**Background**

A toy brand that sells online wants a walking, singing knight robot with a lit sword and a shield, for children from five years. Its parcels are thrown about, and most returns of such toys are for broken parts or a drive that has stopped. The maker is a toy moulding factory that assembles by hand.

**Goals**

- Walk forward on a hard indoor floor at 40 mm/s or more, at 4.5 V.
- Every few steps, turn the upper body right round; then face forward again.
- Swing arms and head while walking, play music, and light face, chest and sword.
- Let a child pose the arms by hand. They stay where they are put.
- Play for three hours on one set of common household cells.

**Constraints**

- 100,000 a year. The aim is 7 US dollars ex works, without cells.
- Standing with its weapons fitted, it goes into a tray of 380 x 200 x 130 mm (height, width, depth). Mass with cells: 600 g at most.
- Supply 4.5 V, mean draw 1.8 W.
- A child's 30 N at a foot, from any side, breaks nothing. Nor does holding or twisting the head, an arm or the upper body while it runs.
- It still works after falling over on a hard floor, and after a 1 m drop in its parcel.
- EN 71-1 and EN 62115 apply, including their rules on access to cells, reversed cells and loudness.
- Side slides cost the factory tool money and cycle time, so few tools may have them. Assembly is done at benches with screwdrivers and simple jigs; there is no welding.

The designer's answer:

**What the child and the floor ask**

I plan for 540 g, or 5.3 N. To push that along against a drag of a fifth of its weight, a leg 135 mm long needs about 0.2 x 5.3 x 135 = 143 N mm at the hip. The hard cases come from hands: 30 N at a foot, a held torso, a forced arm. Each needs either a strong part or a place that gives way.

**One motor above an endless waist**

The upper body turns round and round, so any wire across the waist would wind up. Cells in the pelvis would need slip rings. A motor for the legs, one for the waist and one for the arms would be simple to control, but cost three motors and their drivers. At 7 dollars I choose one motor and put it, the cells, board, speaker and switch in the torso. Only a shaft on the waist axis goes down to the legs.

At 1.8 W the toy draws 0.4 A. AAA cells of about 0.8 Ah would last two hours; AA cells of about 1.8 Ah last over four. Three AA cells lie across the back, in a bay of 54.8 x 44.8 mm.

**From 7,000 rpm to a stride**

A 130-size motor gives about 1 N mm at 7,000 rpm. Stages of 8:24, 10:32, 10:32 and 8:24 make 92:1, so the leg crank turns at 76 rpm with about 60 N mm at 65% efficiency. The hip's 143 N mm, through a lever of 13.4 mm and a crank throw of 1.2 mm, asks 143 / 13.4 x 1.2 = 13 N mm.

The surplus could strip teeth when the legs are held. The last wheel in the gearbox is therefore loose on its shaft and drives through sprung face teeth, which slip at about 25 N mm, or 75 at the crank. Every meshing pair is nylon against acetal. The main shaft is steel in greased plastic bores, which suits its 228 rpm and light loads; ball bearings would only add cost.

**Walking without lifting a foot**

Feet that lift need a body that sways over each leg. Instead, both feet stay down on ratchet wheels: a foot rolls forward freely and locks when pushed back. Each axle floats 1.1 mm in a slot, which carries the ratchet onto a fixed catch or off it, so no pawl spring is needed.

The legs swing 5.1° each way, which is 24 mm at the foot. About 4.3 mm is lost before the ratchets bite. Two pushes per crank turn give 2 x 19.7 x 1.27 = 50 mm/s. A second link, parallel to each leg lever, keeps the foot level. A skid at each heel moves the rear tipping edge from the wheel, 17 mm behind the ankle, to over 30 mm.

**Legs that take 30 N**

A hollow ABS leg would have to carry both bearings and bending in its seam. I put an acetal lever of H section inside, and the shells only clothe it. With 30 N sideways at the sole, the worst section lies about half-way down: two flanges of 1.75 x 10.2 mm, Z = 61 mm³, and 30 x 82.5 / 61 = 41 MPa, where acetal yields at about 60.

Fore and aft is harder. At the end of a stroke the crank can't give way, and its pin sees 30 x 135 / 13.4 = 302 N. At 1.9 mm from its root, the 5 mm nylon pin then has about 48 MPa. Moist nylon yields at about 45 MPa, so it has nothing in hand there. The crank shaft has more: the pin pulls 6 mm outside one bearing, and where the bare 4 mm hexagon begins, 31 mm from the other bearing of the 35 between them, it bends with 302 x 6 x 31 / 35 = 1,600 N mm. With Z = 6.7 mm³ over its corners that is about 240 MPa, and drawn free-cutting steel yields at about 440.

Before release, both leg cranks must be moulded in nylon with 30% glass fibre, which bears about 100 MPa when moist. Together with the shaft they must stand 30 N at the foot; the cranks' press fit on the hexagon, the wear of the acetal levers, and the wear and strength of the pelvis's ABS bores are then to be tested. The model still has both leg cranks in plain nylon.

**Facing forward, then one spin**

A plain gear would keep the torso spinning. A timing wheel turns once in six strides and carries nine teeth out of 30 places. These walk it round a fixed 10-tooth gear on the pelvis; for the rest of the turn a smooth rim runs in a hollow shoe and keeps the torso still.

If that gear were rigid, a held torso would meet the full clutch torque: 25 x 18 / 10.5 = 43 N on one tooth of module 0.7. So the gear has a square skirt, held between two spring fingers of the pelvis. I estimate that it clicks round at 48 N mm, which limits the tooth to 48 / 3.5 = 14 N.

**Arms and head from one beam**

A crank of 3.1 mm throw rocks a beam on the main shaft by 15° each way. A blade on the beam turns the head; slots in its ends swing the arms in opposite senses by 16°. The blade twists if the head is held.

For posing, face teeth would hold an arm only in steps. A dry 25° cone under a 24 N spring holds anywhere: 0.2 x 24 x 5.7 / sin 25° = 65 N mm, against some 15 N mm of arm and weapon. Stops at 150° up and 25° down protect the sword's leads, which run through the hollow shoulder, and keep the shield off the hips in a spin.

**Shells for two-part tools**

At 100,000 a year every plastic part that we make is injection moulded. The main shaft is headed from wire, the crank shaft sawn from hexagon bar, and the cell contacts are stamped and nickel plated. Shells are ABS, mostly 1.6 mm thick where they carry load and 1.4 mm on covers and trims. Head, torso, pelvis and limbs each split on one plane, and most bearings lie on that seam as half bores, which need no slides. The waist gear, cuffs and shoulder armour do need them, and so do the inner arm halves, for the clip groove in their spindles. Colour is moulded in for red and black; silver is paint. Blade, eyes and lenses are clear red polycarbonate, since brittle clear plastics would crack in falls.

The tray's 380 mm height leaves room for a 110 mm blade.

**Cells, sound and leads**

The cell door hooks behind the rim and has a captive screw. Shoulders keep the flat end of a reversed cell off its plus plate, and the board has a resettable fuse and a guard against a reversed pack. The slide switch sits in a recess 2.6 mm deep in the back, so the battery box takes a backward fall, not the knob. A 27 mm, 16 ohm speaker plays through the lion's mouth and seven holes. Six pairs of leads end in keyed plugs with spare length, so the back can be laid beside the open chest.

**Building and opening it**

Feet, legs, arms, head and gearbox are built first as units. The chest lies face down as a nest for speaker, gearbox and arms, and the back closes it with four screws. A jig sets the two leg cranks 180° apart. The legs and crank then go up along the waist axis, because the crown gear must enter the closed skirt; the pelvis closes round both. Armour and shield are cemented last. For service, four screws release the back; whether it then comes out past the cemented armour, which overlaps the shoulder collars by up to about 1.5 mm, is to be tested. If it catches, the armour's inner rim must be cut back by 2 mm.

**Check against the brief**

- Walking speed: met by calculation, 50 mm/s at 4.5 V.
- Turn, swing, music and lights: the drive and the board provide them; to be tested. The legs keep stepping during the spin, a price of the single motor.
- Arms stay put: 65 against 15 N mm; met by calculation, wear to be tested.
- Three hours: about 4.5 by cell capacity; to be tested.
- Tray: met, at about 339 x 177 x 110 mm.
- Mass: the first budget was 470 g; the parts now add up to about 540 g, within 600. To be weighed.
- 4.5 V and 1.8 W: not shown. The current budget, 4.5 x 0.4 = 1.8 W, has no margin; to be measured, and if the mean is higher, lamps or speaker must get less current.
- 30 N at a foot: not met with the plain nylon crank pin, which is the weak spot; to be tested once the leg cranks are changed.
- Holding and twisting: to be tested. A twisted torso can stay a quarter turn off until it is twisted back. Till then it doesn't face forward again as asked; whether the brand accepts that is an open question to it.
- Falls, parcel drop, EN 71-1 and EN 62115: to be tested.
- Few slides, benches and jigs: met; five of the 68 moulded pieces need slides.
- Cost: not costed. One motor, moulded bearings and seams without slides serve it; the many painted pieces work against it.

design.py (build123d, millimetres) builds the pieces and their assembly, and ends with product, the parts list, where each made piece names the folder of its shop programs. Its other words: bodies: what moves as one, the first standing still; joins: how the copies of a body hold; joints: a tree, each at 0 in the pose drawn; holds_by: the pair that keeps a setting, or hand, or load; stops: copies that meet at the end of a range; loops: pins that close a linkage; couples: gears, screws, belts and cables; followers: pushed along until they touch; rolls: how it runs on the floor; springs: their two ends; cables: drawn only; order: each copy with the way it comes from, and how far; show: about six seconds of the product at work; set: formed after fitting; along: threaded on before the wire is fixed; pushed: stays until it is moved on; yearly: how many are made in a year; spec: the ratings, loads, sizes and flows of such a product; drives: what moves each axis; tools: tool points with their payload. Part 1 of 4:

FILE: design.py
"""Walking, turning, singing knight robot with a lit sword and a shield."""
import functools
import math
from collections import namedtuple
from itertools import combinations

from build123d import *


# ---------------------------------------------------------------- sizes
WALL, TRIM = 1.6, 1.4  # shells that carry load; covers and cemented trims
DRAFT, PIN_DRAFT, SKIN_DRAFT, END_DRAFT = 1.2, 0.6, 2.5, 1.2
PLAY, TIGHT, PLAIN_TIGHT, GLUE = 0.2, 0.05, 0.1, 0.05  # running fit; press fit that is knurled, keyed or shut in; plain press fit; cemented seat

# Tapping screws and their bosses
Screw = namedtuple("Screw", "d length head high pilot boss well floor")
SCREW, SMALL_SCREW = Screw(2.6, 8, 4.9, 2.16, 2.1, 5.5, 5.4, 2.6), Screw(2, 6, 3.8, 1.66, 1.6, 4.4, 4.2, 2.2)

# Axes
LEG_X, ARM_X, FOREARM_Z, SWORD_Y = 23.5, 61, 197.5, -58.5
SOLE_Z, ANKLE_Z, HIP_Z, CRANK_Z, WAIST_Z, SHOULDER_Z, NECK_Z = 7.5, 25, 160, 173.4, 185, 231, 246.5
WRIST_TWIST, SHIELD_TILT = 11, 4
LINK_Y, LINK_UP = -14, 4.4  # the levelling link hangs ahead of the leg lever and higher
LEG_THROW, ARM_THROW = 1.2, 3.1  # crank radii: hips 5, neck 15 and shoulders 16 degrees each way
WHEEL_D, WHEEL_W, WHEEL_Y, RATCHET_TEETH, RATCHET_R, TYRE_SEAT = 14, 9.8, (-28, 17), 16, (5, 6.2), 9.6
WHEEL_FLOAT, SKID_GAP = 1.1, 0.3  # the ratchets lose 4.3 of the 24 mm stride; the heel skids clear the floor

# Gear train, 92:1 to legs and arms and 553:1 to the timing wheel
MODULE, CROWN_MODULE, WAIST_MODULE, SHIFT = 0.5, 0.6, 0.7, 0.3
BACKLASH, BORE_PLAY = (0.03, 0.1), 0.1  # off the teeth of pinions and of wheels; with all play taken up, each contact ratio stays over 1.15
MOTOR_T, FIRST_T, PINION_T, WHEEL_T, SLIP_T, ARM_T, SPIN_T, TIMING_T, WALK_T, CROWN_T = 8, 24, 10, 32, 12, 36, 8, 48, 8, 24
SHAFT, SHAFT_TOP, SQUARE, COLLAR_D, COLLAR_T, ROD, HEX, GEAR_FACE, ARM_FACE, DOG_HIGH, DOGS = 2, 2.5, 1.4, 4, 0.8, 3, 4, 1.8, 2.3, 0.6, 8
CRANK_JOURNAL, CRANK_DISC, CRANK_PIN, CRANK_SOCKET, CRANK_REACH, CROWN_HUB, CROWN_R = 7.4, 10.4, 5, 2, 5, 9.4, (6.9, 8.4)
WALK_Z, WALK_JOURNAL = (178.4, 182.9, 186.5), 4.4  # the walk pinion's foot, the top of its teeth and the top of its journal
ARM_GEAR_Z, CLUTCH_Z, SECOND_Z, FIRST_Z, COLLAR_Z, BEAM_Z = 196.6, 200.7, 203.4, 205.6, 207, 211.5
BOX_WALL, BOX_FLOOR_Z, BOX_LID_Z, BOX_X, BOX_Y, GEAR_PIN_L = 1.4, 195, 208, 23.6, (-20.8, 12.6), 12
BOX_SCREWS, MOTOR_AT, FIRST_BEARING = ((-17, -15), (18.5, -14), (9, 9.4)), (0, -14.5), 15
MOTOR_D, MOTOR_FLATS, MOTOR_L, MOTOR_SHAFT = 20, 15, 25, 9.5  # 130 size
MOTOR_KEY = (7, 1, 4)  # length, thickness and height of the rib at the motor's rear flat

# Waist: it faces forward for four strides and spins once in the next two
WAIST_T, SECTOR_T, SECTOR_TEETH = 10, 30, 9  # of the sector's 30 places, nine carry a tooth
LOCK_D, LOCK_GAP, SHOE_D = 18.8, 62, 13  # the timing wheel's locking rim, half the angle of its gap, and the waist gear's shoe
POST_D, POST_FLANGE, FLANGE_T, POST_Z, LAYERS = 17, 20.4, 1.4, (178.5, 183.1, 186.9), (188.3, 189.6, 192)  # skirt, neck, flange; shoe, teeth, top
POST_SWELL = 0.2  # off the nylon neck, which swells in room air and must still turn in torso and pelvis
WAIST_LAND, WAIST_RELIEF = 22, 0.25  # the torso bears on a small land; the ring round it lies lower
CLICK_AF, CLICK_D, FINGER_T, FINGER_Z, FINGER_ENDS = 22, 25.6, (2.4, 3.6), (178.4, 180), (-7.5, 26.7)  # a square skirt between two spring fingers; tip and root

# Neck, shoulders and hips
BEAM_T, BEAM_HALF, BLADE_W, BLADE_T, BLADE_SEAT, BALL_D, ROCKER_X = 3, 4.1, 7.2, 2.6, (253.4, 256.4), 3.6, 19.4
NECK_D, NECK_JOURNAL, NECK_LUG, NECK_STOP_X = 30, 20, (6.6, 16), 8  # the lug meets a rib in the chest at 18 degrees each way
JOURNAL_D, STEM_D, STEM_X, WASHER_X, HUB_X, HUB_T, HUB_D, KEY_AF, COLLAR_X = 12, 6.3, 11.2, 15.5, 29, 2.4, 16, 9, 47.8
WASHER, E_CLIP = (12, 6.4, 1.6), (11, 5, 0.7, 4.1)  # ISO 7089 M6; DIN 6799 5: outside, groove, thickness, mouth
CONE_D, CONE_L, CONE_ANGLE, CONE_WEAR = 12.3, 2, 25, 0.6  # the friction detent: a cone on each rocker, pressed into a cup of the hub
STOP_R, STOP_W, STOP_RIB, ARM_UP, ARM_DOWN = 10.2, 6, 3, 150, 25  # a lug on each detent hub meets one rib at 150 degrees up, and another at 25 down
CRANK_WALL, SEAT_T, EYE_D, EYE_W, ROD_L, PIN_L, AXLE_L = (16.8, 18.15), 2.4, 6.2, 15, 68, 22, 14
PIN_STOP_X, PIN_STOP_T = PIN_L / 2 + 0.6, 1.2  # ribs in the foot, at both ends of each ankle pin
LEVER_HALF, LEVER_T, FORK_T, LINK_HALF, LINK_NECK, LINK_DEEP, BAR_FLANGE = 6.2, 2, 3, 2.6, 2, 4, 1.6  # both leg bars have an H section

# Battery bay for three AA cells (IEC R6, 14.5 x 50.5), board, speaker and switch
BAY_X, BAY_FLOOR, BAY_MOUTH, CELL_Y, CELL_PITCH, CELL_Z, CELL_L = 27.4, 15.8, 33.2, 23.3, 14.8, 217.9, 50.3
STRIP, CONTACT_W, CONTACT_R, BRIDGE, TAB_W, TAB_L, TAB_BEND, SOLDER_D, SPRING_COLLAR, PLUS_RECESS = 0.5, 5.6, 0.4, (2.5, 5.5), 3, 3, 0.2, 0.9, 0.9, 0.6
DOOR_T, DOOR_TABS, DOOR_SCREW_Z, DOOR_CUP, DOOR_SINK, KEEPER = 1.5, (-14, 14), 191.8, 6, 1.7, (3.8, 0.3)
BOARD, BOARD_CORNER, BOARD_Y, BOARD_Z, BOARD_HOLES, BOARD_HOLE_D = (40, 30, 1.6), 1, 12.2, 227.1, ((-12.5, -1.8), (12.5, -1.8)), 2.2
WIRE_D, SUPPLY_PADS, PAD_PITCH, NECK_WAY_X, NECK_WAY_D, GROMMET_Z = 0.7, (-17, 12.4), 2.5, 6.2, 3, 242.75  # 30 AWG flex
SOCKETS = {"motor": (-6.8, 9.2), "face": (6.8, 9.2), "right lens": (-13.5, -9.4), "speaker": (-6.8, -9.4), "sword": (6.8, -9.4), "left lens": (13.5, -9.4)}
SPARE_AT, SPARE_R = (-17.5, 228), 8  # the loops of spare lead
SOCKET, PLUG, PLUG_PITCH = (4, 2.9, 4.25), (3, 1.9, 6.3), 1  # JST SH, two poles: width, depth and height over the board
SPEAKER_D, SPEAKER_Y, SPEAKER_Z, SWITCH_AT, SWITCH_TRAVEL, LAMP_D = 27, 31.3, 220.2, (-11.5, 191.5), 2, 3
SWITCH_SINK, SWITCH_NOOK = 2.6, (-19.5, 180, -5.5, 194)  # depth and corners of the recess that keeps the knob off the floor in a fall

# Shells in rows of (height, half width, depth of the side, half width of the front, depth of the front, corner blend)
CHEST = [(203, 36, 26, 14, 31, 9), (205, 38, 28.5, 15, 33, 10), (214, 41.5, 30.5, 16, 35, 10), (229, 44.6, 33, 17, 37.5, 10), (236, 44.8, 33, 17, 37.5, 10),
         (241, 44.5, 30.5, 17, 34, 10), (245, 43, 25, 16, 27.5, 10), (NECK_Z, 40.5, 20, 15, 22, 9)]
BELLY = [(WAIST_Z, 30.5, 22, 13, 26.5, 9), (191, 33.3, 24, 14, 27.3, 9), (203, 35, 24.5, 15, 29, 9), (208, 35.3, 24.5, 15, 29, 9)]
BACK_DEPTH = 0.8  # the back is this much of the front's depth
PELVIS_FRONT = [(140.5, 34, 14, 6, 23.5, 13), (150, 37, 18, 8, 27, 13), (160, 38, 19.5, 11, 29, 13), (173, 36, 19.5, 13, 29, 13), (181, 33, 18.5, 13, 28, 12),
                (183.5, 30.5, 17, 12, 26, 11)]
PELVIS_BACK = [(140.5, 34, 23, 6, 26, 9), (150, 37, 25, 8, 28, 9), (160, 38, 26, 11, 29, 9), (173, 36, 23.5, 13, 28.5, 9), (181, 33, 21.5, 13, 27.5, 9),
               (183.5, 30.5, 20, 12, 26, 9)]
WAIST_RING, KNOB_AT, KNOB_D, BUCKLE_Z = 50, (40.4, 171), 7.4, 175.4
FACE = [(254.5, 6.5, 19.5, 4, 23, 4), (263.5, 19.5, 14.5, 8, 23.5, 10), (269, 21.7, 16, 9, 24, 12), (292, 22, 16, 9, 26.5, 14), (302, 20, 14.5, 8, 26, 14),
        (309, 15, 12, 6, 20.5, 12), (313.5, 8.5, 7, 3.5, 11.5, 7), (315.3, 3, 2.5, 1.2, 4, 2)]
SKULL = [(254.5, 6.5, 8, 4, 10, 4), (263.5, 19.5, 13, 8, 19, 10), (269, 21.7, 15, 9, 22, 12), (292, 22, 16, 9, 24, 14), (302, 20, 14, 8, 22, 14),
         (309, 15, 11, 6, 17, 12), (313.5, 8.5, 6.5, 3.5, 10, 7), (315.3, 3, 2.3, 1.2, 3.5, 2)]
GUARD_Y, KNEE_Z, KNEE_D = -2, 113, 8.6
GUARD = [(37.5, 21, 26, 10.5, 36, 3), (42, 21, 25.5, 10.5, 35.5, 3), (52, 21.2, 24, 10, 32.5, 4), (66, 21.3, 22.5, 9.5, 30.3, 5),
         (80, 21.3, 22.5, 9.5, 30.3, 5), (92, 21, 24, 9.5, 32, 5),
         (104, 19.8, 27.5, 9.5, 35.5, 5), (113, 17.8, 32, 9, 39, 5), (122, 14, 37, 7.5, 42, 4), (127.5, 9.8, 38, 5.5, 41.5, 3), (131, 6, 33.5, 3, 36, 2)]
GUARD_EDGE, GUARD_PEGS = [(-2.5, 88), (-4, 93), (-12, 102), (-23, 116), (-33, 133)], (62, 106)
GUARD_PLATE, PLATE_PROUD = [(0, 51), (6.8, 58), (6.8, 100), (4, 103.5)], 0.5
GUARD_POST, GUARD_SOCKET = 4.2, (6.2, 5)  # the guard's posts; diameter and reach of their sockets on the shin

# Limbs in rows of (height, front, rear, half thickness, fullness)
LEG = [(36.5, -19, 12.5, 17, 3.6), (50, -19.5, 14.5, 17.5, 3.6), (75, -20, 18, 18, 3.4), (89, -20.5, 19.5, 18, 3.2), (95, -20.5, 16, 16.3, 3),
       (101, -20.5, 15.5, 15.8, 2.8),
       (108, -21, 18.5, 16.6, 2.8), (117, -22, 20.5, 17.2, 2.7), (130, -22.5, 22, 17.8, 2.6), (141, -20.6, 22, 17.6, 2.6), (148.5, -17.9, 19, 15.5, 2.5),
       (153, -16.4, 13.5, 11.5, 2.4), (154.5, -13.5, 9, 7.5, 2.4)]
ARM = [(184.5, -17, -7, 4.5, 2.1), (188, -24, 1.5, 9.5, 2.2), (196, -25.5, 9.5, 12.5, 2.3), (206, -23, 15, 13, 2.3), (214, -18, 15.8, 12.2, 2.3),
       (220, -13.5, 14.8, 11.3, 2.4),
       (226, -14, 16, 12, 2.6), (234, -13, 14.5, 12, 2.6), (240, -10, 11, 8.5, 2.5), (242, -7.5, 8.5, 5.5, 2.5)]
LEG_SEAT, LEG_SCREWS, LEG_SLOT, THIGH_PEGS, THIGH_Y, THIGH_H, SEAM_STRIP_HALF = LEVER_T / 2 + 1 + WALL, (132, 54), 1, (141, 124), 2, 18.2, 4.6
ARM_SCREWS, CUFF_Y, CUFF_AF, WRIST_Y, WRIST_D, WRIST_AF, WRIST_L = ((8.3, 230), (-39, FOREARM_Z)), -24, 13.2, -45.5, 9.6, 10.6, 3.4
CUFF = [(30, 0), (29.1, 4.5), (26.2, 11), (22.4, 16.8), (17.7, CUFF_Y - WRIST_Y)]  # (diameter, length from the elbow)
FIST_REACH, FIST_HIGH, FIST_H, SHIELD_PEG, FIST_PINS = (-70, -65), 12.3, (11.8, 11.4), 7.4, ((-50.6, 8.8), (-50.6, -8.8))

# Foot in rows of (height, inner side, toe, outer end of the toe, ball, outer side, heel), about the leg's middle
FOOT = [(SOLE_Z - 1, -17.6, -57.5, 15, -33, 29, 32), (13, -17.3, -55, 13.5, -32, 26.3, 31), (18.5, -16.8, -44.5, 10.5, -28, 22.8, 29.3),
        (27.5, -16, -30.5, 8, -20, 16.5, 25),
        (30, -15.7, -27.8, 7.6, -19, 15.2, 23), (34.5, -15, -26.3, 7.2, -18.5, 14, 18.5)]
STUDS, STUD_TOP, INSTEP_TOP, FOOT_SCREWS = ((3, -37.5), (20.5, 0.5)), 30.6, 31.6, ((1, -44), (15.5, 8))
# The instep plate's lower and upper edges, the flare's sections as (height, outer side, front, rear), and the groove between the two
INSTEP_LOW = [(-9.6, -45.4, 20.2), (12.6, -44.6, 19.9), (22.2, -33.4, 18.2), (23.8, -24, 18)]
INSTEP_HIGH, INSTEP_RIM = [(-8.8, -28.9), (9, -28.9), (14.2, -24.2), (15.2, -16.4)], 11
FLARE = [(SOLE_Z, 32.1, -26, 18.5), (11.5, 31.4, -24.4, 18), (21, 25.2, -19.2, 16.2), (INSTEP_TOP, 17.2, -13.4, 13.6)]
GROOVE = [(11, -18.5), (25.4, -24.6), (25.4, -18), (11, -10)]

# Outlines as seen from the front, right half or left piece
LENS = [(18.3, 234), (36.3, 234), (35, 226.5), (26, 208.5), (13.3, 208.3)]
LENS_LAMP, LENS_LAMP_Y, LION_Z, LION_Y = (24, 223), 30, 222, 32.9
LION = [(0, -15.7), (6.5, -15), (11, -12), (13.6, -4), (15.3, 5), (14.3, 11.5), (8.5, 14.7), (0, 16)]
TORSO_SCREWS = ((33.3, 211), (32.8, 241.6))
PELVIS_SCREWS = ((-30.3, 174.5), (30.3, 174.5), (0, 149))
HOSE_D, HOSE_CORE, HOSE_HEAD, HOSE_PITCH = 3.5, 2.2, 3.2, 1.3
Hose = namedtuple("Hose", "centre radius end lead_in lead_out necks heads")  # it rises at its -x end, and bends over to the angle "end"
HOSE_L, HOSE_R = Hose((30.1, 252.4), 8.3, 0, 0, 252.4 - NECK_Z, (1.9, 1.9), (1, 1)), Hose((-28.4, 248.4), 7, 48, 248.4 - NECK_Z, 0, (1.1, 4.4), (0.8, 0))
FITTINGS = [([(24, 245.2), (35.4, 245.2), (35, 248.8), (24, 248.8)], 1.2, 5.5),  # outline, corner and depth; the first is solid
            ([(16.2, 240.5), (29.6, 240.5), (26, HOSE_L.centre[1]), (18.2, HOSE_L.centre[1])], 2, 7.5),
            ([(-23.2, 240.5), (-15.8, 240.5), (-16.3, 257.5), (-22.3, 257.5)], 3, 7), ([(-27, 240.5), (-16.6, 240.5), (-16.6, 250), (-27, 250)], 1.5, 15)]
VENT_RAMP, VENT_HALF, VENT_FLARE, FIN_PITCH = ((38, 238.6), (19, 243.3)), 14.4, 45, 5.8  # depth and height of the sunk panel's front and rear edges
HEAD_SCREWS = ((0, 305), (0, 260))
LEG_HOLE = [(4.4, 130), (4.4, 144), (21, 149.8), (35, 157.2), (48, 159.5), (48, 130)]
BROW = [(0, 288.7), (6, 288.7), (8, 293), (27, 293), (27, 302.3), (15, 303), (12, 308), (6.3, 308.3), (6.3, 320), (0, 320)]
# The jaw guard's left half, in corners (x, z, depth): cheek plate, temple and jaw
JAW_CHEEK = [(17.7, 279, 22), (17.7, 269.8, 22), (20.2, 279, 21.5), (20.2, 269.8, 21.5), (23.1, 283.4, 14.4), (23.1, 267.2, 14.4), (24, 283.7, -1), (24, 264.2, -1),
             (23.6, 264.4, 5.8), (17.2, 283.7, -1), (17.2, 264.2, -1), (17.5, 283.4, 14.4), (17.4, 264.4, 5.8)]
JAW_TEMPLE = [(20.4, 292.5, 14.6), (22.4, 292.5, 14.1), (22.6, 281, 14.1), (20.4, 281, 14.6), (23.7, 292.8, -1), (23.7, 281, -1), (20, 292.8, -1), (20, 281, -1)]
JAW = [(7, 265.6, 25.4), (7, 253.6, 24.8), (17.9, 269.7, 20.6), (20.6, 265.8, 17.4), (22.9, 263.2, 6.8), (23.2, 262.8, -1), (8.2, 252.7, -1), (6.5, 252.7, -1),
       (6.5, 266.2, -1), (19.4, 270.4, -1), (23.2, 269, -1), (21.4, 268.4, 15.4)]
EYE = [(5.5, 287.5), (11.8, 284.5), (18, 287.3), (18, 291.3), (8.5, 291.3)]
CREST_PLATE = [(0, 302.2), (14.6, 299.9), (14.6, 303), (11.8, 308), (0, 308)]
STAR_Y, STAR_Z, FACE_LAMP_Y, FACE_LAMP_Z, EAR_X, EAR_PEGS = 27.6, 299, 18, 289, 24.2, (274.6, 292)
# The ear fin's blocks as (outline in y and z, corners of the crown with their heights): prong, shaft, rear prong, middle and lobe
EAR = [([(-21, 305.2), (-15.5, 308.3), (-5.4, 298.4), (-6, 292), (-15.2, 292)], [(-19.6, 305, 4.2), (-15.8, 307.1, 4.2), (-7.3, 297.6, 6.1), (-12.9, 294.4, 6.1)]),
       ([(-15.6, 295.4), (-6.6, 299), (-4.6, 295), (-2, 276.6), (-9.8, 275.6)], [(-13.2, 295.2, 5.5), (-7.8, 297.6, 5.7), (-4.6, 278, 5.5), (-6.2, 277.6, 5.5)]),
       ([(-5.8, 297.4), (-1.2, 305.2), (6.4, 306), (9.2, 296), (9.2, 281), (-5, 281)], [(0.2, 304.2, 3.9), (5.5, 304.8, 3.9), (7.9, 296, 4.4), (7.9, 284, 4.4), (-1.4, 297, 4.9)]),
       ([(-8, 296), (7, 293), (8.8, 277.6), (2.5, 271), (-7, 273)], [(-5, 294, 4.2), (5.5, 291, 4.2), (7.4, 278.2, 4), (2, 272.6, 4), (-5, 275, 4.2)]),
       ([(-10, 279.4), (-11.4, 271), (-5, 266.4), (1.4, 271.4), (0, 279)], [(-7.4, 278, 4.9), (-8.6, 272, 4.6), (-4.9, 268.2, 3.4), (-0.6, 272, 4.4), (-2, 277.6, 4.9)])]
EAR_LAND, EAR_DOME, EAR_DOME_D = 1.6, (2, 281), 11.5
EAR_TONGUES, EAR_TONGUE_T, EAR_TONGUE_X, EAR_TAPER = (3.6, 7.6), 2.2, 19.5, 3  # widths, thickness, tip and lean of the tongues behind the ear pegs
EAR_FOOT_D, EAR_FOOT_X = 2.4, 21.75  # a foot at each tongue's rear edge stands on the head
POUCH = [(3.5, 120.5), (7.8, 125.5), (7.8, 148), (4, 153)]
SHIELD = [(0, -45.5), (13.5, -45.5), (21.7, -20), (24.5, 0), (21.3, 20), (13, 45.5), (0, 45.5)]
SHIELD_PANEL = [(0, 6), (6.5, 8.5), (13, 13.5), (16.3, 24), (11.3, 41.3), (0, 41.3)]
SHIELD_Z, SHIELD_BOW, SHIELD_T, BOSS_D = 18, 150, 3.3, 17.5
ARMOUR_AT, ARMOUR_TILT, ARMOUR_R, ARMOUR_HALF, ARMOUR_RIM = (59, -0.2, 219.8), 23, (27.4, 22), 21, 46
ARMOUR_WAIST, ARMOUR_POLE = 8, -2  # heights over the medallions of its widest line, and of the point from which the lames fan out
ARMOUR_PEG, ARMOUR_SEAT, ARMOUR_T = 6.4, 24.4, 1.2  # across flats, height over the medallions, and the wall under the lames
ARMOUR_PEG_L, ARMOUR_COLLAR, ARMOUR_WEB = 8, (9.8, 8.6), (16.9, 17.8)  # the peg's length; on the arm, the collar under its shoulder and the web round its tip
ARMOUR_LAMES, ARMOUR_RIBS = (-5, 8, 22, 36, 50, 64), (-2.8, -6.3, -9.8, -14.4)  # angles at which the lames part; places between the upright ribs
HILT = [(12.7, -6.6, 6.6, 5.6, 2.6), (15.5, -8.4, 8.4, 6.3, 2.4), (20, -9.9, 9.9, 6.8, 2.5), (27, -10.4, 10.4, 6.7, 2.7), (33.5, -10, 10, 5.8, 3)]  # rows as for a limb
QUILLON = [(12.8, 10.8, 12.9, 2.9, 4), (16, 11, 14.9, 3.5, 4), (20, 11.1, 16.1, 3.9, 4), (24, 10.9, 16.5, 4, 4), (29, 10.8, 16.1, 3.9, 4), (34, 10.9, 14.7, 3.4, 4),
           (37, 11, 13.1, 2.9, 4)]
HILT_TOP, HILT_LAMP_Z, JEWEL_X, JEWEL_Z, HILT_SCREW, GRIP_AF, GRIP_FOOT, TANG = HILT[-1][0], 22, 6.8, 27.3, (-5.8, 21), 10.4, -8.8, (12, 3.4, 6)
BLADE = [(0, 7.2, 1.9), (4, 8.7, 1.9), (60, 6.8, 1.7), (101, 4.9, 1.4), (107.5, 3.8, 1.2), (110, 1.8, 0.9)]  # (height, half width, half thickness)


def slope(degrees):
    return math.tan(math.radians(degrees))


def polar(radius, degrees, u=0.0, v=0.0):
    return u + radius * math.cos(math.radians(degrees)), v + radius * math.sin(math.radians(degrees))


def bearing(a, b):
    return math.degrees(math.atan2(b[1] - a[1], b[0] - a[0]))


def centres(driver, driven, module=MODULE):
    return module * (driver + driven) / 2


def apex(base, near, far):
    """The place of a gear that lies so far from the waist axis and so far from another, to the left of the line between the two."""
    span = math.hypot(*base)
    return polar(near, bearing((0, 0), base) + math.degrees(math.acos((span**2 + near**2 - far**2) / (2 * span * near))))


MAIN_AT, ARM_GEAR_AT = (0, 0), (-centres(SLIP_T, ARM_T), 0)
FIRST_AT = polar(centres(MOTOR_T, FIRST_T), FIRST_BEARING, *MOTOR_AT)
SECOND_AT = apex(FIRST_AT, centres(PINION_T, WHEEL_T), centres(PINION_T, WHEEL_T))
TIMING_AT = apex(ARM_GEAR_AT, centres(WAIST_T, SECTOR_T, WAIST_MODULE), centres(SPIN_T, TIMING_T))
MOTOR_Z, TIMING_Z = BOX_LID_Z + BOX_WALL, POST_Z[2] + 0.3
MAIN_SHAFT_Z = (WALK_Z[0] + 0.8, BEAM_Z + 3)
ROCKER_L, DETENT_X, GROOVE_X = SHOULDER_Z - BEAM_Z - BEAM_T / 2, HUB_X - HUB_T - CONE_WEAR, WASHER_X - WASHER[2]
CRANK_X, DROP, CHEEK_X = CRANK_WALL[1] + PLAY, ANKLE_Z - HIP_Z, EYE_W / 2 + 0.25
BAY_Z = (CELL_Z - 1.5 * CELL_PITCH - 0.2, CELL_Z + 1.5 * CELL_PITCH + 0.2)
CELLS = [(CELL_Z + k * CELL_PITCH, hand) for k, hand in ((-1, 1), (0, -1), (1, 1))]  # height, and the way its plus pole points
CONTACT_X, TAB_ROOT = BAY_X - 0.2, BAY_FLOOR - 1.5 - CELL_Y

# Coil springs
Spring = namedtuple("Spring", "wire outer coils free fitted")
CLUTCH_SPRING = Spring(0.4, 3.6, 4, 6.8, COLLAR_Z - CLUTCH_Z - GEAR_FACE)
DETENT_SPRING = Spring(1, 8.8, 3, 12.5, DETENT_X - CONE_L - WASHER_X)
CELL_SPRING = Spring(0.45, 4.6, 2, 5.1, 2 * (CONTACT_X - STRIP) - CELL_L)


# ---------------------------------------------------------------- drawing aids
# Shells are drawn at their height over the floor, about their own parting plane.
FRONT = Plane.XZ  # (x, z), heights toward the viewer
SIDE = Plane.YZ  # (y, z), heights toward the robot's left
PLAN = Plane.XY
ADD, CUT, KEEP = Mode.ADD, Mode.SUBTRACT, Mode.INTERSECT


def flipped(points):
    return [(-p[0], *p[1:]) for p in points[::-1]]


def both(points):
    """A symmetric outline from its right half."""
    return [*points, *flipped([p for p in points if p[0]])]


def box(u0, v0, u1, v1):
    return [(u0, v0), (u1, v0), (u1, v1), (u0, v1)]


def ngon(across_flats, sides, turn=0.0, u=0.0, v=0.0):
    return [polar(across_flats / 2 / math.cos(math.pi / sides), turn + 360 * k / sides, u, v) for k in range(sides)]


def inset(points, by):
    """The polygon with every side moved inward."""
    ps = [complex(*p[:2]) for p in points]
    hand = math.copysign(1, sum((a.conjugate() * b).imag for a, b in zip(ps, ps[1:] + ps[:1])))
    ways = [(b - a) / abs(b - a) * 1j * hand for a, b in zip(ps, ps[1:] + ps[:1])]
    moved = [p + by * (m + n) / (1 + (m.conjugate() * n).real) for p, m, n in zip(ps, ways[-1:] + ways, ways)]
    return [(p.real, p.imag) for p in moved]


def strip(line, width):
    """The outline of a band along a polyline."""
    ps = [complex(*p) for p in line]
    ways = [(b - a) / abs(b - a) * 1j for a, b in zip(ps, ps[1:])]
    outs = [width / 2 * (m + n) / (1 + (m.conjugate() * n).real) for m, n in zip(ways[:1] + ways, ways + ways[-1:])]
    return [(p.real, p.imag) for p in [p + o for p, o in zip(ps, outs)] + [p - o for p, o in zip(ps, outs)][::-1]]


def sides(plane, points, height, radius=0.0):
    """The edges of a closed polygon at a height over a plane, its corners rounded."""
    at = lambda p: plane.from_local_coords((p.real, p.imag, height))
    ps = [complex(*p[:2]) for p in points]
    ps = [p for a, p, b in zip(ps[-1:] + ps, ps, ps[1:] + ps[:1]) if abs(((p - a).conjugate() * (b - p)).imag) > 1e-6]
    if not radius:
        return [Edge.make_line(at(a), at(b)) for a, b in zip(ps, ps[1:] + ps[:1])]
    arcs = []
    for a, p, b in zip(ps[-1:] + ps, ps, ps[1:] + ps[:1]):
        m, n = (a - p) / abs(a - p), (b - p) / abs(b - p)
        half = math.acos((m.conjugate() * n).real) / 2
        reach = min(radius / math.tan(half), 0.45 * abs(a - p), 0.45 * abs(b - p))
        arcs.append((p + m * reach, p + (m + n) / abs(m + n) * reach * (1 - math.sin(half)) / math.cos(half), p + n * reach))
    return [e for arc, after in zip(arcs, arcs[1:] + arcs[:1]) for e in (Edge.make_three_point_arc(*map(at, arc)), Edge.make_line(at(arc[2]), at(after[0])))]


def ruled(*sections):
    """A straight loft through lists of edges, whose flat faces stay true planes."""
    def between(a, b):
        flat = a.geom_type == GeomType.LINE and abs(((a @ 1) - (a @ 0)).cross((b @ 0) - (a @ 0)).normalized().dot((b @ 1) - (a @ 0))) < 1e-8
        return Face(Wire.make_polygon([a @ 0, a @ 1, b @ 1, b @ 0])) if flat else Face.make_surface_from_curves(a, b)
    walls = [between(a, b) for low, high in zip(sections, sections[1:]) for a, b in zip(low, high)]
    return Solid(Shell([Face(Wire(sections[0])), *walls, Face(Wire(sections[-1]))]))


def pad(plane, points, start, end, draft=DRAFT, radius=0.0, bevel=0.0):
    """An outline extruded from one height to another; it narrows by its draft, and ends in a bevel."""
    way, rise = math.copysign(1, end - start), abs(end - start) - bevel
    if not draft and not bevel:
        return Solid.extrude(Face(Wire(sides(plane, points, start, radius))), plane.z_dir * (end - start))
    levels = [(start, 0), (start + way * rise, rise * slope(draft))] + [(end, rise * slope(draft) + bevel)] * bool(bevel)
    return ruled(*[sides(plane, inset(points, by), h, radius and max(radius - by, 0.15)) for h, by in levels])


def lathe(plane, at, profile):
    """A turned body about the plane's normal through a point, from (diameter, height) corners; a cone's tip keeps a small flat."""
    axis = Axis(plane.from_local_coords((*at, 0)), plane.z_dir)
    corners = [(0, profile[0][1]), *((d or 1, h) for d, h in profile), (0, profile[-1][1])]
    spots = [(at[0] + d / 2 * math.cos(1), at[1] + d / 2 * math.sin(1), h) for d, h in corners]
    return Solid.revolve(Face(Wire.make_polygon([plane.from_local_coords(p) for p in spots])), 360, axis)


def peg(plane, at, d, start, end, draft=PIN_DRAFT, lead=0.0):
    """A round post or core pin, d across at its start; lead is the chamfer at its end."""
    tip, way = d - 2 * abs(end - start) * slope(draft), math.copysign(1, end - start)
    return lathe(plane, at, [(d, start), *([(tip, end - way * lead), (tip - 2 * lead, end)] if lead else [(tip, end)])])


def oblong(plane, at, d, travel, start, end):
    """A slot with round ends, which is longer by its travel along the plane's second axis."""
    spot = lambda u, v: plane.from_local_coords((at[0] + u, at[1] + v, start))
    ends = [Edge.make_three_point_arc(spot(s * d / 2, s * travel / 2), spot(0, s * (d + travel) / 2), spot(-s * d / 2, s * travel / 2)) for s in (1, -1)]
    return Solid.extrude(Face(Wire([e for a, b in (ends, ends[::-1]) for e in (a, Edge.make_line(a @ 1, b @ 0))])), plane.z_dir * (end - start))


def dome(plane, at, d, base, rise, root=0.0):
    """A spherical cap on a base height, with a drafted root sunk under it."""
    way, spot = math.copysign(1, rise), lambda r, h: plane.from_local_coords((at[0] + r * math.cos(1), at[1] + r * math.sin(1), h))
    ball = (d * d / 4 + rise * rise) / 2 / abs(rise)
    arc = Edge.make_three_point_arc(spot(d / 2, base), spot(d / 4, base + rise - way * (ball - math.sqrt(ball**2 - d * d / 16))), spot(0, base + rise))
    rest = [spot(0, base + rise), spot(0, base - way * root), *[spot(d / 2 + root * slope(2), base - way * root)] * bool(root), spot(d / 2, base)]
    return Solid.revolve(Face(Wire([arc, *(Edge.make_line(a, b) for a, b in zip(rest, rest[1:]))])), 360, Axis(spot(0, 0), plane.z_dir))


@functools.cache
def facets(corners):
    """The faces that wrap these corners, each as (outward normal, distance from the origin)."""
    points, found = [Vector(p) for p in corners], []
    for a, b, c in combinations(points, 3):
        normal = (b - a).cross(c - a)
        if normal.length > 1e-6:
            x, y, z = normal.normalized()
            heights = [x * (p[0] - a.X) + y * (p[1] - a.Y) + z * (p[2] - a.Z) for p in corners]
            out = Vector(x, y, z) * ((max(heights) < 1e-7) - (min(heights) > -1e-7))
            if out.length and all(out.dot(known) < 1 - 1e-10 for known, _ in found):
                found.append((out, out.dot(a)))
    return found


def chiselled(corners, inward=0.0):
    """A convex body cut in flat facets through its corners; inward gives the room under so thick a skin."""
    planes, points, faces = [(n, d - inward) for n, d in facets(tuple(corners))], [], []
    for (a, p), (b, q), (c, r) in combinations(planes, 3):
        if abs(span := a.dot(b.cross(c))) > 1e-6:
            at = (b.cross(c) * p + c.cross(a) * q + a.cross(b) * r) / span
            if all(n.dot(at) < d + 1e-7 for n, d in planes) and all((at - known).length > 1e-5 for known in points):
                points.append(at)
    for n, d in planes:
        if len(rim := [at for at in points if n.dot(at) > d - 1e-6]) > 2:
            middle = sum(rim, Vector()) / len(rim)
            faces.append(Face(Wire.make_polygon(sorted(rim, key=lambda at: (rim[0] - middle).get_signed_angle(at - middle, n)))))
    return Solid(Shell(faces))


def seen(points, hand=1):
    """Corners given as (x, z, depth toward the viewer); hand -1 mirrors them."""
    return [(hand * x, -depth, z) for x, z, depth in points]


def depth_of(skin, x, z, proud=0.0):
    """How far forward a skin lies at this place, or a point that stands so proud of it."""
    at, normal = min(skin.find_intersection_points(Axis((x, -99, z), (0, 1, 0))), key=lambda hit: hit[0].Y)
    return proud / max(abs(normal.Y), 0.55) - at.Y


def plaque(skin, outline, high, bevel):
    """A bevelled plate that stands on a front skin."""
    return chiselled(seen([(x, z, depth_of(skin, x, z, h)) for ring, h in ((outline, -0.4), (inset(outline, bevel), high)) for x, z in ring]))


def bead(skin, line, wide, high):
    """A rounded rib on a front skin, along a line whose corners are blended; its ends dive under the skin."""
    degree = min(len(line) - 1, 2)
    path = Edge.make_bspline([Vector(*p) for p in line], [0] * degree + list(range(len(line) - degree + 1)) + [len(line) - degree] * degree, degree)
    count, wires = round(path.length / 1.3), []
    for k in range(count + 1):
        rise, half = {0: (-0.1, 0.3), 1: (0.85, 0.48)}.get(min(k, count - k), (1, 0.5))
        at, way = path @ (k / count), path % (k / count)
        spot = lambda u, h: Vector(x := at.X - u * half * wide * way.Y, -depth_of(skin, x, z := at.Y + u * half * wide * way.X, h), z)
        crown = [spot(-1, -0.3), spot(-0.75, 1.4 * rise * high), spot(0.75, 1.4 * rise * high), spot(1, -0.3)]
        root = [foot + Vector(0, 1.2, 0) for foot in (crown[-1], crown[0])]
        wires.append(Wire([Edge.make_bezier(*crown), *Wire.make_polygon([crown[-1], *root, crown[0]], close=False).edges()]))
    return Solid.make_loft(wires)


def control_points(corners, ring):
    """Each corner (u, h, blend), with a point on either side of it where its blend begins; blend 0 only guides the curve."""
    points = []
    for k, (u, h, blend) in enumerate(corners):
        for j in (k - 1, k, k + 1) if blend else (k,):
            if ring or 0 <= j < len(corners):
                step = complex(*corners[j % len(corners)][:2]) - complex(u, h)
                points.append(complex(u, h) + (step * min(blend / abs(step), 0.38) if step else 0))
    return points


@functools.cache
def stations(rows, ring, count):
    """Sections at even steps, on curves that pass through the given rows and never overshoot them."""
    flat = [[s, *(v for p in control_points(corners, ring) for v in (p.real, p.imag))] for s, corners in rows]
    steps = [math.hypot(b[0] - a[0], max(abs(v - u) for u, v in zip(a[1:], b[1:]))) for a, b in zip(flat, flat[1:])]
    rates = [[(v - u) / h for u, v in zip(a, b)] for a, b, h in zip(flat, flat[1:], steps)]
    slopes = [rates[0], *([2 * p * q / (p + q) if p * q > 0 else 0 for p, q in zip(a, b)] for a, b in zip(rates, rates[1:])), rates[-1]]
    out = []
    for i in range(count):
        s, k = i * sum(steps) / (count - 1), 0
        while k < len(steps) - 1 and s > steps[k]:
            s, k = s - steps[k], k + 1
        t, h = s / steps[k], steps[k]
        r = [(1 + 2 * t) * (1 - t) ** 2 * a + t * (1 - t) ** 2 * h * p + t * t * (3 - 2 * t) * b + t * t * (t - 1) * h * q for a, b, p,
             q in zip(flat[k], flat[k + 1], slopes[k], slopes[k + 1])]
        out.append((r[0], [complex(u, v) for u, v in zip(r[1::2], r[2::2])]))
    return out


def grown(sections, by, ring, ends):
    """The sections of a skin that lies so far outside (or inside) the given one; ends: how far each end moves out."""
    out, last, n = [], len(sections) - 1, len(sections[0][1])
    for k, (s, points) in enumerate(sections):
        (s0, before), (s1, after) = sections[max(k - 1, 0)], sections[min(k + 1, last)]
        along = [points[(i + 1) % n if ring else min(i + 1, n - 1)] - points[i - 1 if ring else max(i - 1, 0)] for i in range(n)]
        outward = [-1j * t / abs(t) for t in along]
        flare = [((b - a) * o.conjugate()).real / (s1 - s0) for a, b, o in zip(before, after, outward)]
        shift = -ends[0] if k == 0 else ends[1] if k == last else -by * sum(f / math.hypot(1, f) for f in flare) / n
        out.append((s + shift, [p + o * (by * math.hypot(1, f) + shift * f) for p, o, f in zip(points, outward, flare)]))
    gap = lambda a, b: math.hypot(a[0] - b[0], max(abs(p - q) for p, q in zip(a[1], b[1])))
    step = gap(sections[1], sections[2]) / 2
    return [out[0], *(r for r in out[1:-1] if out[0][0] < r[0] < out[-1][0] and min(gap(r, out[0]), gap(r, out[-1])) > step), out[-1]]


def hull(rows, plane, grow=0.0, side=1, past=1.0, ends=None, count=18):
    """Half a sculpted body on its parting plane, lofted through rows (station, corners).
    grow moves the skin out or in, past carries it beyond the parting plane; its end faces have draft."""
    sections, wires = stations(rows, False, count), []
    first, last = sections[0][0], sections[-1][0]
    for s, points in grown(sections, grow, False, ends or (grow, grow)):
        lean = slope(END_DRAFT) * (first + last - 2 * s) / (last - first)
        points[0], points[-1] = (p + (q - p) * (0.1 * grow - past - p.imag) / (q - p).imag for p, q in (points[:2], points[:-3:-1]))
        spots = [plane.from_local_coords((p.real, s + lean * p.imag, side * p.imag)) for p in points]
        knots = [0] * 3 + list(range(len(spots) - 2)) + [len(spots) - 3] * 3
        wires.append(Wire([Edge.make_bspline(spots, knots, 3), Edge.make_line(spots[-1], spots[0])]))
    return Solid.make_loft(wires)


def tower(rows, plane, grow=0.0, side=1, ends=None, count=16):
    """A sculpted body lofted through closed rows (height, corners) that stand over a plane."""
    wires = []
    for s, points in grown(stations(rows, True, count), grow, True, ends or (grow, grow)):
        start = (points[-1] + points[0]) / 2
        spots = [plane.from_local_coords((p.real, p.imag, side * s)) for p in (start, *points, start)]
        knots = [0] * 3 + list(range(len(spots) - 2)) + [len(spots) - 3] * 3
        wires.append(Wire([Edge.make_bspline(spots, knots, 3)]))
    return Solid.make_loft(wires)


def faced(table, depth=1.0, crease=99):
    """Rows of a symmetric half body with a front, two sides and blended corners."""
    return tuple((s, tuple(both([(w, 0, 99), (w - depth * d * slope(SKIN_DRAFT), depth * d, blend), (p, depth * f, crease)]))) for s, w, d, p, f,
                 blend in table)


def oval(table, swell=0.0):
    """Rows of half a limb: fullness 2 is an ellipse, 4 nearly square."""
    def corners(front, rear, high, full):
        half = [(math.cos(t) ** (2 / full), math.sin(t) ** (2 / full)) for t in map(math.radians, (0, 4, 16, 34, 56, 78))]
        return tuple(((front + rear) / 2 + u * ((rear - front) / 2 - h * high * slope(SKIN_DRAFT)), h * high * 1.01, 0) for u, h in both(half))
    return tuple((s, corners(front, rear, high + swell, full)) for s, front, rear, high, full in table)


def fused(*solids):
    return Compound(solids[0].fuse(*solids[1:]).solids()) if solids[1:] else solids[0]


def less(body, *tools):
    return Compound(body.cut(*tools).solids())


def common(body, *tools):
    """What the tools have in common with a body."""
    return Compound(body.intersect(fused(*tools)).solids())


def beyond(plane, side=1, level=0.0):
    """All that lies on the other side of a parting plane."""
    return pad(plane, box(-150, -150, 150, 400), side * level, -side * 150, 0)


def rib(plane, points, side=1, start=-2.0, end=45.0, radius=0.0):
    """A rib that thickens from its free edge toward the wall."""
    return pad(plane, points, side * start, side * end, -PIN_DRAFT, radius)


def relief(plane, points, side=1, end=45.0, radius=0.0):
    """A raised outline, drawn from the parting plane through the skin."""
    return pad(plane, points, -2 * side, side * end, PIN_DRAFT, radius)


def post(plane, at, screw, side=1, end=45.0):
    return peg(plane, at, screw.boss, -2 * side, side * end, -PIN_DRAFT)


def spigot(plane, at, screw, side=1):
    return peg(plane, at, screw.boss - 0.8, 0.5 * side, -side, 0, 0.2)


def pilot(plane, at, screw, side=1, start=-1.0, depth=12.0):
    return lathe(plane, at, [(screw.d, side * (start - 0.1)), (screw.pilot + 0.06, side * (start + 0.3)),
                             (screw.pilot + 0.06 - 2 * (depth - start) * slope(PIN_DRAFT), side * depth)])


def well_tube(plane, at, screw, side=1, end=45.0):
    return peg(plane, at, screw.well + 2.6, -2 * side, side * end, -PIN_DRAFT)


def well(plane, at, screw, side=1, end=45.0, room=0.1):
    """The recess for the other half's spigot, the screw's clearance hole and the well for its head."""
    seat, clear = screw.boss - 0.8 + room, screw.d + 0.2 + room
    steps = [(seat, -0.5), (seat, 1), (clear, 1), (clear, screw.floor), (screw.well, screw.floor), (screw.well + 2 * end * slope(PIN_DRAFT), end)]
    return lathe(plane, at, [(d, side * h) for d, h in steps])


def bore(d, start, end, lead=0.25, at=(0, 0), plane=PLAN):
    """A through hole with a lead-in at its start."""
    way = math.copysign(1, end - start)
    return lathe(plane, at, [(d + 4 * lead, start - way * lead), (d, start + way * lead), (d, end + way)])


def mirrored(piece):
    with BuildPart() as part:
        add(piece)
        mirror(about=SIDE, mode=Mode.REPLACE)
    return part.part


# ---------------------------------------------------------------- head
@functools.cache
def skull(side, grow=0.0):
    return hull(faced(FACE if side > 0 else SKULL), FRONT, grow, side, count=22)


def neck(inward=0.0):
    """Neck, journal and flange; their faces are coned for draft."""
    low, top, d, j = NECK_Z - 3.9 + inward, 267, NECK_D - 2 * inward, NECK_JOURNAL - 2 * inward
    flange = [(j + 5, low + 0.7), (j + 5, NECK_Z - 2), (j, NECK_Z - 1.8)] if not inward else [(j, low + 0.5)]
    return lathe(PLAN, (0, 0), [(0, low), *flange, (j, NECK_Z + 0.1 + inward), (d, NECK_Z + 0.45 + inward), (d, top - inward), (0, top + 1 - inward)])


def nose(inward=0.0):
    rows = [(266.8 + inward, 8.5, 7, 24), (272.3 + inward / 2, 8, 4.3, 31), (288.6 - inward, 4.2, 2.9, 27.3)]
    return ruled(*[sides(PLAN, both([(root - inward, -21), (tip - 0.8 * inward, inward - depth)]), z) for z, root, tip, depth in rows])

def head_notches():
    """On the seam: the way in for the beam's blade and its seat, and seats for the lamp's wires and the ear pegs."""
    narrow = (BLADE_SEAT[0] - BEAM_Z - BEAM_T) * slope(PIN_DRAFT) - 0.06
    return [pad(PLAN, inset(box(-BLADE_W / 2, -BLADE_T / 2, BLADE_W / 2, BLADE_T / 2), narrow), BLADE_SEAT[0] - 1, BLADE_SEAT[1] + 0.1, 0),
            peg(PLAN, (0, 0), BLADE_W + PLAY, NECK_Z - 5, NECK_Z, 0), peg(PLAN, (NECK_WAY_X, 0), NECK_WAY_D, NECK_Z - 5, NECK_Z, 0),
            *[peg(SIDE, (0, z), 3 + GLUE, -30, 30, 0) for z in EAR_PEGS]]


def blade_ribs(side):
    """They hang under the lower screw, and take the end of the beam's blade."""
    return [rib(FRONT, box(s * (BLADE_W / 2 - 1.4), BLADE_SEAT[0], s * (BLADE_W / 2 + 0.9), HEAD_SCREWS[1][1]), side) for s in (1, -1)]


def ear_tongue(z, wide, side=1, grow=0.0):
    """A tongue behind an ear's peg, cemented in a tapered slot of the head."""
    outline = [(y, z + s * (EAR_TONGUE_T / 2 - y * slope(EAR_TAPER))) for y, s in ((-0.3, -1), (wide, -1), (wide, 1), (-0.3, 1))]
    return pad(SIDE, inset(outline, -grow), side * (EAR_X + 2), side * EAR_TONGUE_X, PIN_DRAFT, bevel=0.3)


def ear_slots():
    return [ear_tongue(z, wide, s, GLUE / 2) for s in (1, -1) for z, wide in zip(EAR_PEGS, EAR_TONGUES)]


def make_head_front():
    cheek = [(8, 266.5), (17, 269.9), (17, 281), (20.2, 283.2), (20.2, 286.3), (11.8, 283), (3, 287)]
    with BuildPart() as part:
        # Skull, neck, cheek plate and nose
        add([skull(1), neck()])
        add([common(skull(1, 0.9), relief(FRONT, both(cheek))), nose()])
        # Stop lug on the flange
        add(relief(FRONT, box(-NECK_LUG[0] / 2, NECK_Z - 4.3, NECK_LUG[0] / 2, NECK_Z - 2.2), end=NECK_LUG[1]))
        add(beyond(FRONT), mode=CUT)
        # Hollowed round two screw posts
        add(less(fused(skull(1, -WALL), neck(WALL), nose(WALL)), *blade_ribs(1), *[post(FRONT, at, SCREW) for at in HEAD_SCREWS]), mode=CUT)
        # Eye windows, and the light hole behind the star
        add([*[pad(FRONT, eye, 12, 32, -DRAFT, 0.6) for eye in (EYE, flipped(EYE))], peg(FRONT, (0, STAR_Z), 3, 30, 20), *head_notches()], mode=CUT)
        add([spigot(FRONT, at, SCREW) for at in HEAD_SCREWS])
        add([pilot(FRONT, at, SCREW, depth=16) for at in HEAD_SCREWS], mode=CUT)
    return part.part


def make_head_back():
    with BuildPart() as part:
        add([skull(-1), neck()])
        add(common(skull(-1, 0.7), relief(FRONT, box(-6.2, 268, 6.2, 320), -1)))
        add(beyond(FRONT, -1), mode=CUT)
        add(less(fused(skull(-1, -WALL), neck(WALL)), *blade_ribs(-1), *[well_tube(FRONT, at, SCREW, -1) for at in HEAD_SCREWS]), mode=CUT)
        add([*[well(FRONT, at, SCREW, -1) for at in HEAD_SCREWS], *head_notches(), *ear_slots()], mode=CUT)
    return part.part


def ear_way():
    """The trims stand back from the ears' pegs."""
    return pad(SIDE, box(-2.3, EAR_PEGS[0] - 2.3, 1, EAR_PEGS[1] + 2.3), -EAR_X, EAR_X, 0, 1)


def make_brow_band():
    band = [(0, 294.6), (20.5, 294.6), (20.5, 298.3), (0, 301.5)]
    with BuildPart() as part:
        # A skin over the skull, with its raised band and upright plate
        add(skull(1, TRIM))
        add(common(skull(1, TRIM + 0.5), relief(FRONT, both(band))))
        add(relief(FRONT, both(BROW)), mode=KEEP)
        add(common(peg(PLAN, (0, -4), 48.6, 298, 309, 4), relief(FRONT, both(CREST_PLATE))))
        add(skull(1, GLUE), mode=CUT)
        add(common(peg(PLAN, (0, -4), 45.4, 298, 309, 4), relief(FRONT, both([(0, 304), (11.8, 304), (10.2, 306.7), (0, 306.7)]))), mode=CUT)
        # Seat and light hole for the star
        add([beyond(FRONT, 1, 0.1), ear_way(), pad(FRONT, inset(star_outline(), -0.1), STAR_Y, 32, -DRAFT), peg(FRONT, (0, STAR_Z), 3, 32, 20)], mode=CUT)
    return part.part


def star_outline():
    return both([(0, STAR_Z - 7.3), (2.4, STAR_Z - 4.6), (3.2, STAR_Z - 2.4), (11.8, STAR_Z - 0.5), (11.8, STAR_Z + 0.5), (3.2, STAR_Z + 2.8),
                 (2.4, STAR_Z + 5), (0, STAR_Z + 7.8)])


def make_star():
    with BuildPart() as part:
        add(ruled(sides(FRONT, star_outline(), STAR_Y), sides(FRONT, inset(star_outline(), 0.03), STAR_Y + 1),
                  sides(FRONT, [(0.06 * x, STAR_Z + 0.06 * (z - STAR_Z)) for x, z in star_outline()], STAR_Y + 4.2)))
    return part.part


def neck_way():
    return peg(PLAN, (0, 0), NECK_D + 0.3, NECK_Z, 266, 0)


def make_jaw_guard():
    frame = both([(0, 253.2), (7.7, 253.2), (9.9, 256.6), (9.9, 264.2), (7.8, 266.2)])
    mouth = both([(0, 259.7), (3.6, 259), (6.3, 256.5), (7.5, 257.6), (7.5, 263.2), (6.2, 264.5)])
    chin, floor = both([(5.9, 254.7), (5.3, 256.4), (3.9, 258), (1.6, 259)]), 25.7
    with BuildPart() as part:
        # Faceted jaws, cheek plates that stand forward, temples, and the bevelled frame of the mouth
        add([chiselled(seen(corners, hand)) for corners in (JAW, JAW_CHEEK, JAW_TEMPLE) for hand in (1, -1)])
        add(pad(FRONT, frame, 12, 27, PIN_DRAFT, bevel=1.1))
        # Studded grille, and an arched chin plate with two grooves
        add(pad(FRONT, mouth, 27.4, floor, 10), mode=CUT)
        add([dome(FRONT, (1.9 * i, 263.3 - 1.35 * row), 1.1, floor, 0.4, 0.2) for row in range(4)
             for i in [k - 3 + row % 2 / 2 for k in range(7 - row % 2)] if row < 3 or abs(i) > 2])
        add(pad(FRONT, chin, 26.2, 27.5, 8, 1.5))
        add([pad(FRONT, box(-w, z, w, z + 0.7), 27.8, 27.1, 10) for w, z in ((4.6, 255.3), (3.4, 256.8))], mode=CUT)
        # It is seated on the face and round the neck
        add([skull(1, GLUE), neck_way()], mode=CUT)
        add([beyond(FRONT, 1, 0.1), ear_way()], mode=CUT)
    return part.part


def lamp_socket(plane, at, mouth, root):
    """Tube and hole for a 3 mm lamp, whose flange rests on the mouth."""
    way = math.copysign(1, root - mouth)
    return peg(plane, at, LAMP_D + 2.2, mouth, root, -PIN_DRAFT), lathe(plane, at,
            [(LAMP_D + 0.5, mouth - way * 0.1), (LAMP_D + GLUE, mouth + way * 0.2), (LAMP_D + GLUE, mouth + way * 4.5)])


def make_eye_lens():
    """Both eyes on one plate, with the socket of the face lamp."""
    tube, hole = lamp_socket(FRONT, (0, FACE_LAMP_Z), FACE_LAMP_Y, 23.9)
    with BuildPart() as part:
        add(common(skull(1, -WALL - GLUE), relief(FRONT, both([(0, 285.8), (11.8, 283), (22, 286), (22, 292.8), (0, 292.8)]))))
        # Two eyes, with rows of beads
        add(common(skull(1, -0.4), *[pad(FRONT, inset(eye, 0.1), 12, 32, PIN_DRAFT, 0.6) for eye in (EYE, flipped(EYE))]))
        beads = [(first + 1.4 * k, 286.4 + 1.2 * row) for row, (first, count) in enumerate(((10.4, 3), (8.3, 7), (9, 6), (9.7, 6))) for k in range(count)]
        add(common(skull(1, -0.15), *[peg(FRONT, at, 1, 18, 28) for at in both(beads)]))
        add([less(skull(1, -WALL - 1.3), tube), beyond(FRONT, 1, 11.5)], mode=CUT)
        add([hole, pad(FRONT, box(-4, 284, 4, 294), 0, FACE_LAMP_Y, 0)], mode=CUT)
    return part.part


@functools.cache
def make_left_ear():
    steps = [(-17.9 + 1.8 * k, 303 - 2.3 * k, 4.6 + 0.42 * k) for k in range(3)]
    with BuildPart() as part:
        # Forked and faceted fin, dome and three ribs
        add([chiselled([*((h, y, z) for h in (-1, EAR_LAND) for y, z in inset(outline, h * slope(2))), *((h, y, z) for y, z, h in crown)]) for outline, crown in EAR])
        add([dome(SIDE, EAR_DOME, EAR_DOME_D, 3.8, 4.3, 2),
             *[pad(SIDE, strip([(y, 276.4), (y - 2.2, 271 + 0.3 * k)], 1.6), 2, 5.3, 4, bevel=0.4) for k, y in enumerate((-4.2, -1.7, 0.8))]])
        # A slot in the rear prong, and three steps on the front one
        add([pad(SIDE, box(3.6, 289, 6, 302), 5.5, 3.4, 8), *[pad(SIDE, strip([(y, z), (y + 4.6, z + 1.6)], 1.2), h + 1, h - 0.5, 12) for y, z, h in steps]], mode=CUT)
        # Cored back, and two pegs with a tongue and a foot behind each
        add([ear_room(), beyond(SIDE)], mode=CUT)
        add([lathe(SIDE, (0, z), [(4.2, 2.4), (4, -2.15), (3, -2.15), (3, -3.7), (2.5, -4)]) for z in EAR_PEGS])
        add([ear_tongue(z, wide).moved(Pos(X=-EAR_X)) for z, wide in zip(EAR_PEGS, EAR_TONGUES)])
        add([peg(SIDE, at, EAR_FOOT_D, 2, EAR_FOOT_X - EAR_X) for at in zip(EAR_TONGUES, EAR_PEGS)])
    return part.part


def ear_room():
    back = [(-8.6, 272), (-4.8, 269), (-1.4, 271), (-1, 274), (1.6, 275.4), (4.2, 275.2), (7.2, 278.4), (7.4, 295.6),
            (5, 304.2), (-0.2, 303.6), (-4.8, 295.4), (-15.7, 306), (-18.6, 304.6), (-13.4, 293), (-8.4, 279)]
    trough = [(-11.2, 293.4), (-6.4, 281), (-4.4, 281), (-6.8, 294.6), (-14.6, 302.6), (-15.6, 301.8)]
    return fused(pad(SIDE, back, -1, 1.9, 3), pad(SIDE, trough, 1, 3.2, 6), dome(SIDE, EAR_DOME, 7.4, 3.4, 2.9, 2))


def make_right_ear():
    return mirrored(make_left_ear())


# ---------------------------------------------------------------- torso
@functools.cache
def chest(side, grow=0.0):
    return hull(faced(CHEST, 1 if side > 0 else BACK_DEPTH), FRONT, grow, side, count=20)


@functools.cache
def belly(side, grow=0.0):
    return hull(faced(BELLY, 1 if side > 0 else 0.95), FRONT, grow, side, past=1.5, count=8)


def fittings(side, inward=0.0):
    """The hose fittings on the shoulders, or the room in them."""
    return [pad(FRONT, inset(outline, inward), -2 * side, side * (depth - inward), 2, max(r - inward, 0.5), 0 if inward else 1.1)
            for outline, r, depth in FITTINGS[bool(inward): 4 if side > 0 else 3]]


def vent_recess(outward=0.0):
    """The panel that is sunk between the two shoulders, with sloping sides; outward gives the far side of its walls."""
    (front, low), (rear, high), rise = *VENT_RAMP, 8
    floor = [(VENT_HALF, low, front), (VENT_HALF, high, rear)]
    return chiselled(seen(both([*floor, *((x + rise * slope(VENT_FLARE), z + rise, depth + 1) for x, z, depth in floor)])), -outward)


def vent_fins():
    """Four wedges on the sunk panel, which grow toward the neck."""
    (front, low), (rear, high) = VENT_RAMP
    toe = low + (high - low) * 3.4 / (front - rear)
    wedge = both([(0.8, toe - 0.3, front - 3.4), (0.5, toe + 0.1, front - 3.6), (1.4, high - 0.3, rear - 0.5), (0.6, high + 2.7, rear - 0.5)])
    return [chiselled(seen([(x + FIN_PITCH * (k - 1.5), z, depth) for x, z, depth in wedge])) for k in range(4)]


def collars(inward=0.0):
    """The barrel that ends in both shoulder collars."""
    d, x = 21 - 2 * inward, COLLAR_X - inward
    return lathe(SIDE, (0, SHOULDER_Z), [(0, -x - 0.5), (d, 0.2 - x), (d, x - 0.2), (0, x + 0.5)])


def torso_ribs(side):
    """Shoulder bearings, and the ledges, guides and stops of the gearbox; two ribs in the chest keep the motor down and stop the head."""
    ribs, (x, z) = [], TORSO_SCREWS[1]
    for s in (1, -1):
        ribs += [rib(FRONT, box(s * (HUB_X + 0.3), 222, s * (HUB_X + 1.6), 247), side), rib(FRONT, box(s * (HUB_X + 1.3), z, s * (x + 2), 247), side),
                 rib(FRONT, box(s * 20.5, WAIST_Z, s * 21.6, BOX_FLOOR_Z - 0.25), side),
                 rib(FRONT, box(s * (BOX_X + 0.3), WAIST_Z, s * (BOX_X + 1.4), BOX_FLOOR_Z + 2.3), side),
                 rib(FRONT, box(s * 5, BOX_FLOOR_Z + 3, s * 6.2, BOX_FLOOR_Z + 10), side, abs(BOX_Y[side < 0]) + 0.1)]
        if side > 0:
            ribs.append(rib(FRONT, box(s * NECK_STOP_X, MOTOR_Z + MOTOR_L + 0.35, s * (NECK_STOP_X + 1.8), 247), side, 10.8))
    return ribs


def seam_bore(d, inside, outside):
    """An upright bore on a seam; it ends in a point outside the shell, where core and cavity shut."""
    return lathe(PLAN, (0, 0), [(d, inside), (d, outside), (0, outside + math.copysign(d / 4, outside - inside))])


def torso_notches():
    """Bores on the seam: shoulders, neck, waist, the ends of the hoses, and a pocket for the right hose's head."""
    taper = JOURNAL_D + PLAY - 2 * (COLLAR_X - HUB_X) * slope(PIN_DRAFT)
    return [*[lathe(SIDE, (0, SHOULDER_Z), [(taper, s * HUB_X), (JOURNAL_D + PLAY, s * (COLLAR_X + 0.6)), (0, s * (COLLAR_X + 4))]) for s in (1, -1)],
            seam_bore(NECK_JOURNAL + PLAY, NECK_Z - 3, NECK_Z + 0.3), seam_bore(POST_D + PLAY, POST_Z[2] + 1, WAIST_Z - 0.3),
            *[peg(end, (0, 0), HOSE_CORE + 0.1, -1, neck + 0.6, 0) for hose in (HOSE_L, HOSE_R) for end, neck in zip(hose_ends(hose), hose.necks)],
            peg(hose_ends(HOSE_R)[0], (0, 0), HOSE_HEAD + 0.1, HOSE_R.necks[0] - 0.1, HOSE_R.necks[0] + HOSE_R.heads[0] + 0.1, 0)]


def lion_outline():
    return [(x, LION_Z + z) for x, z in both(LION)]
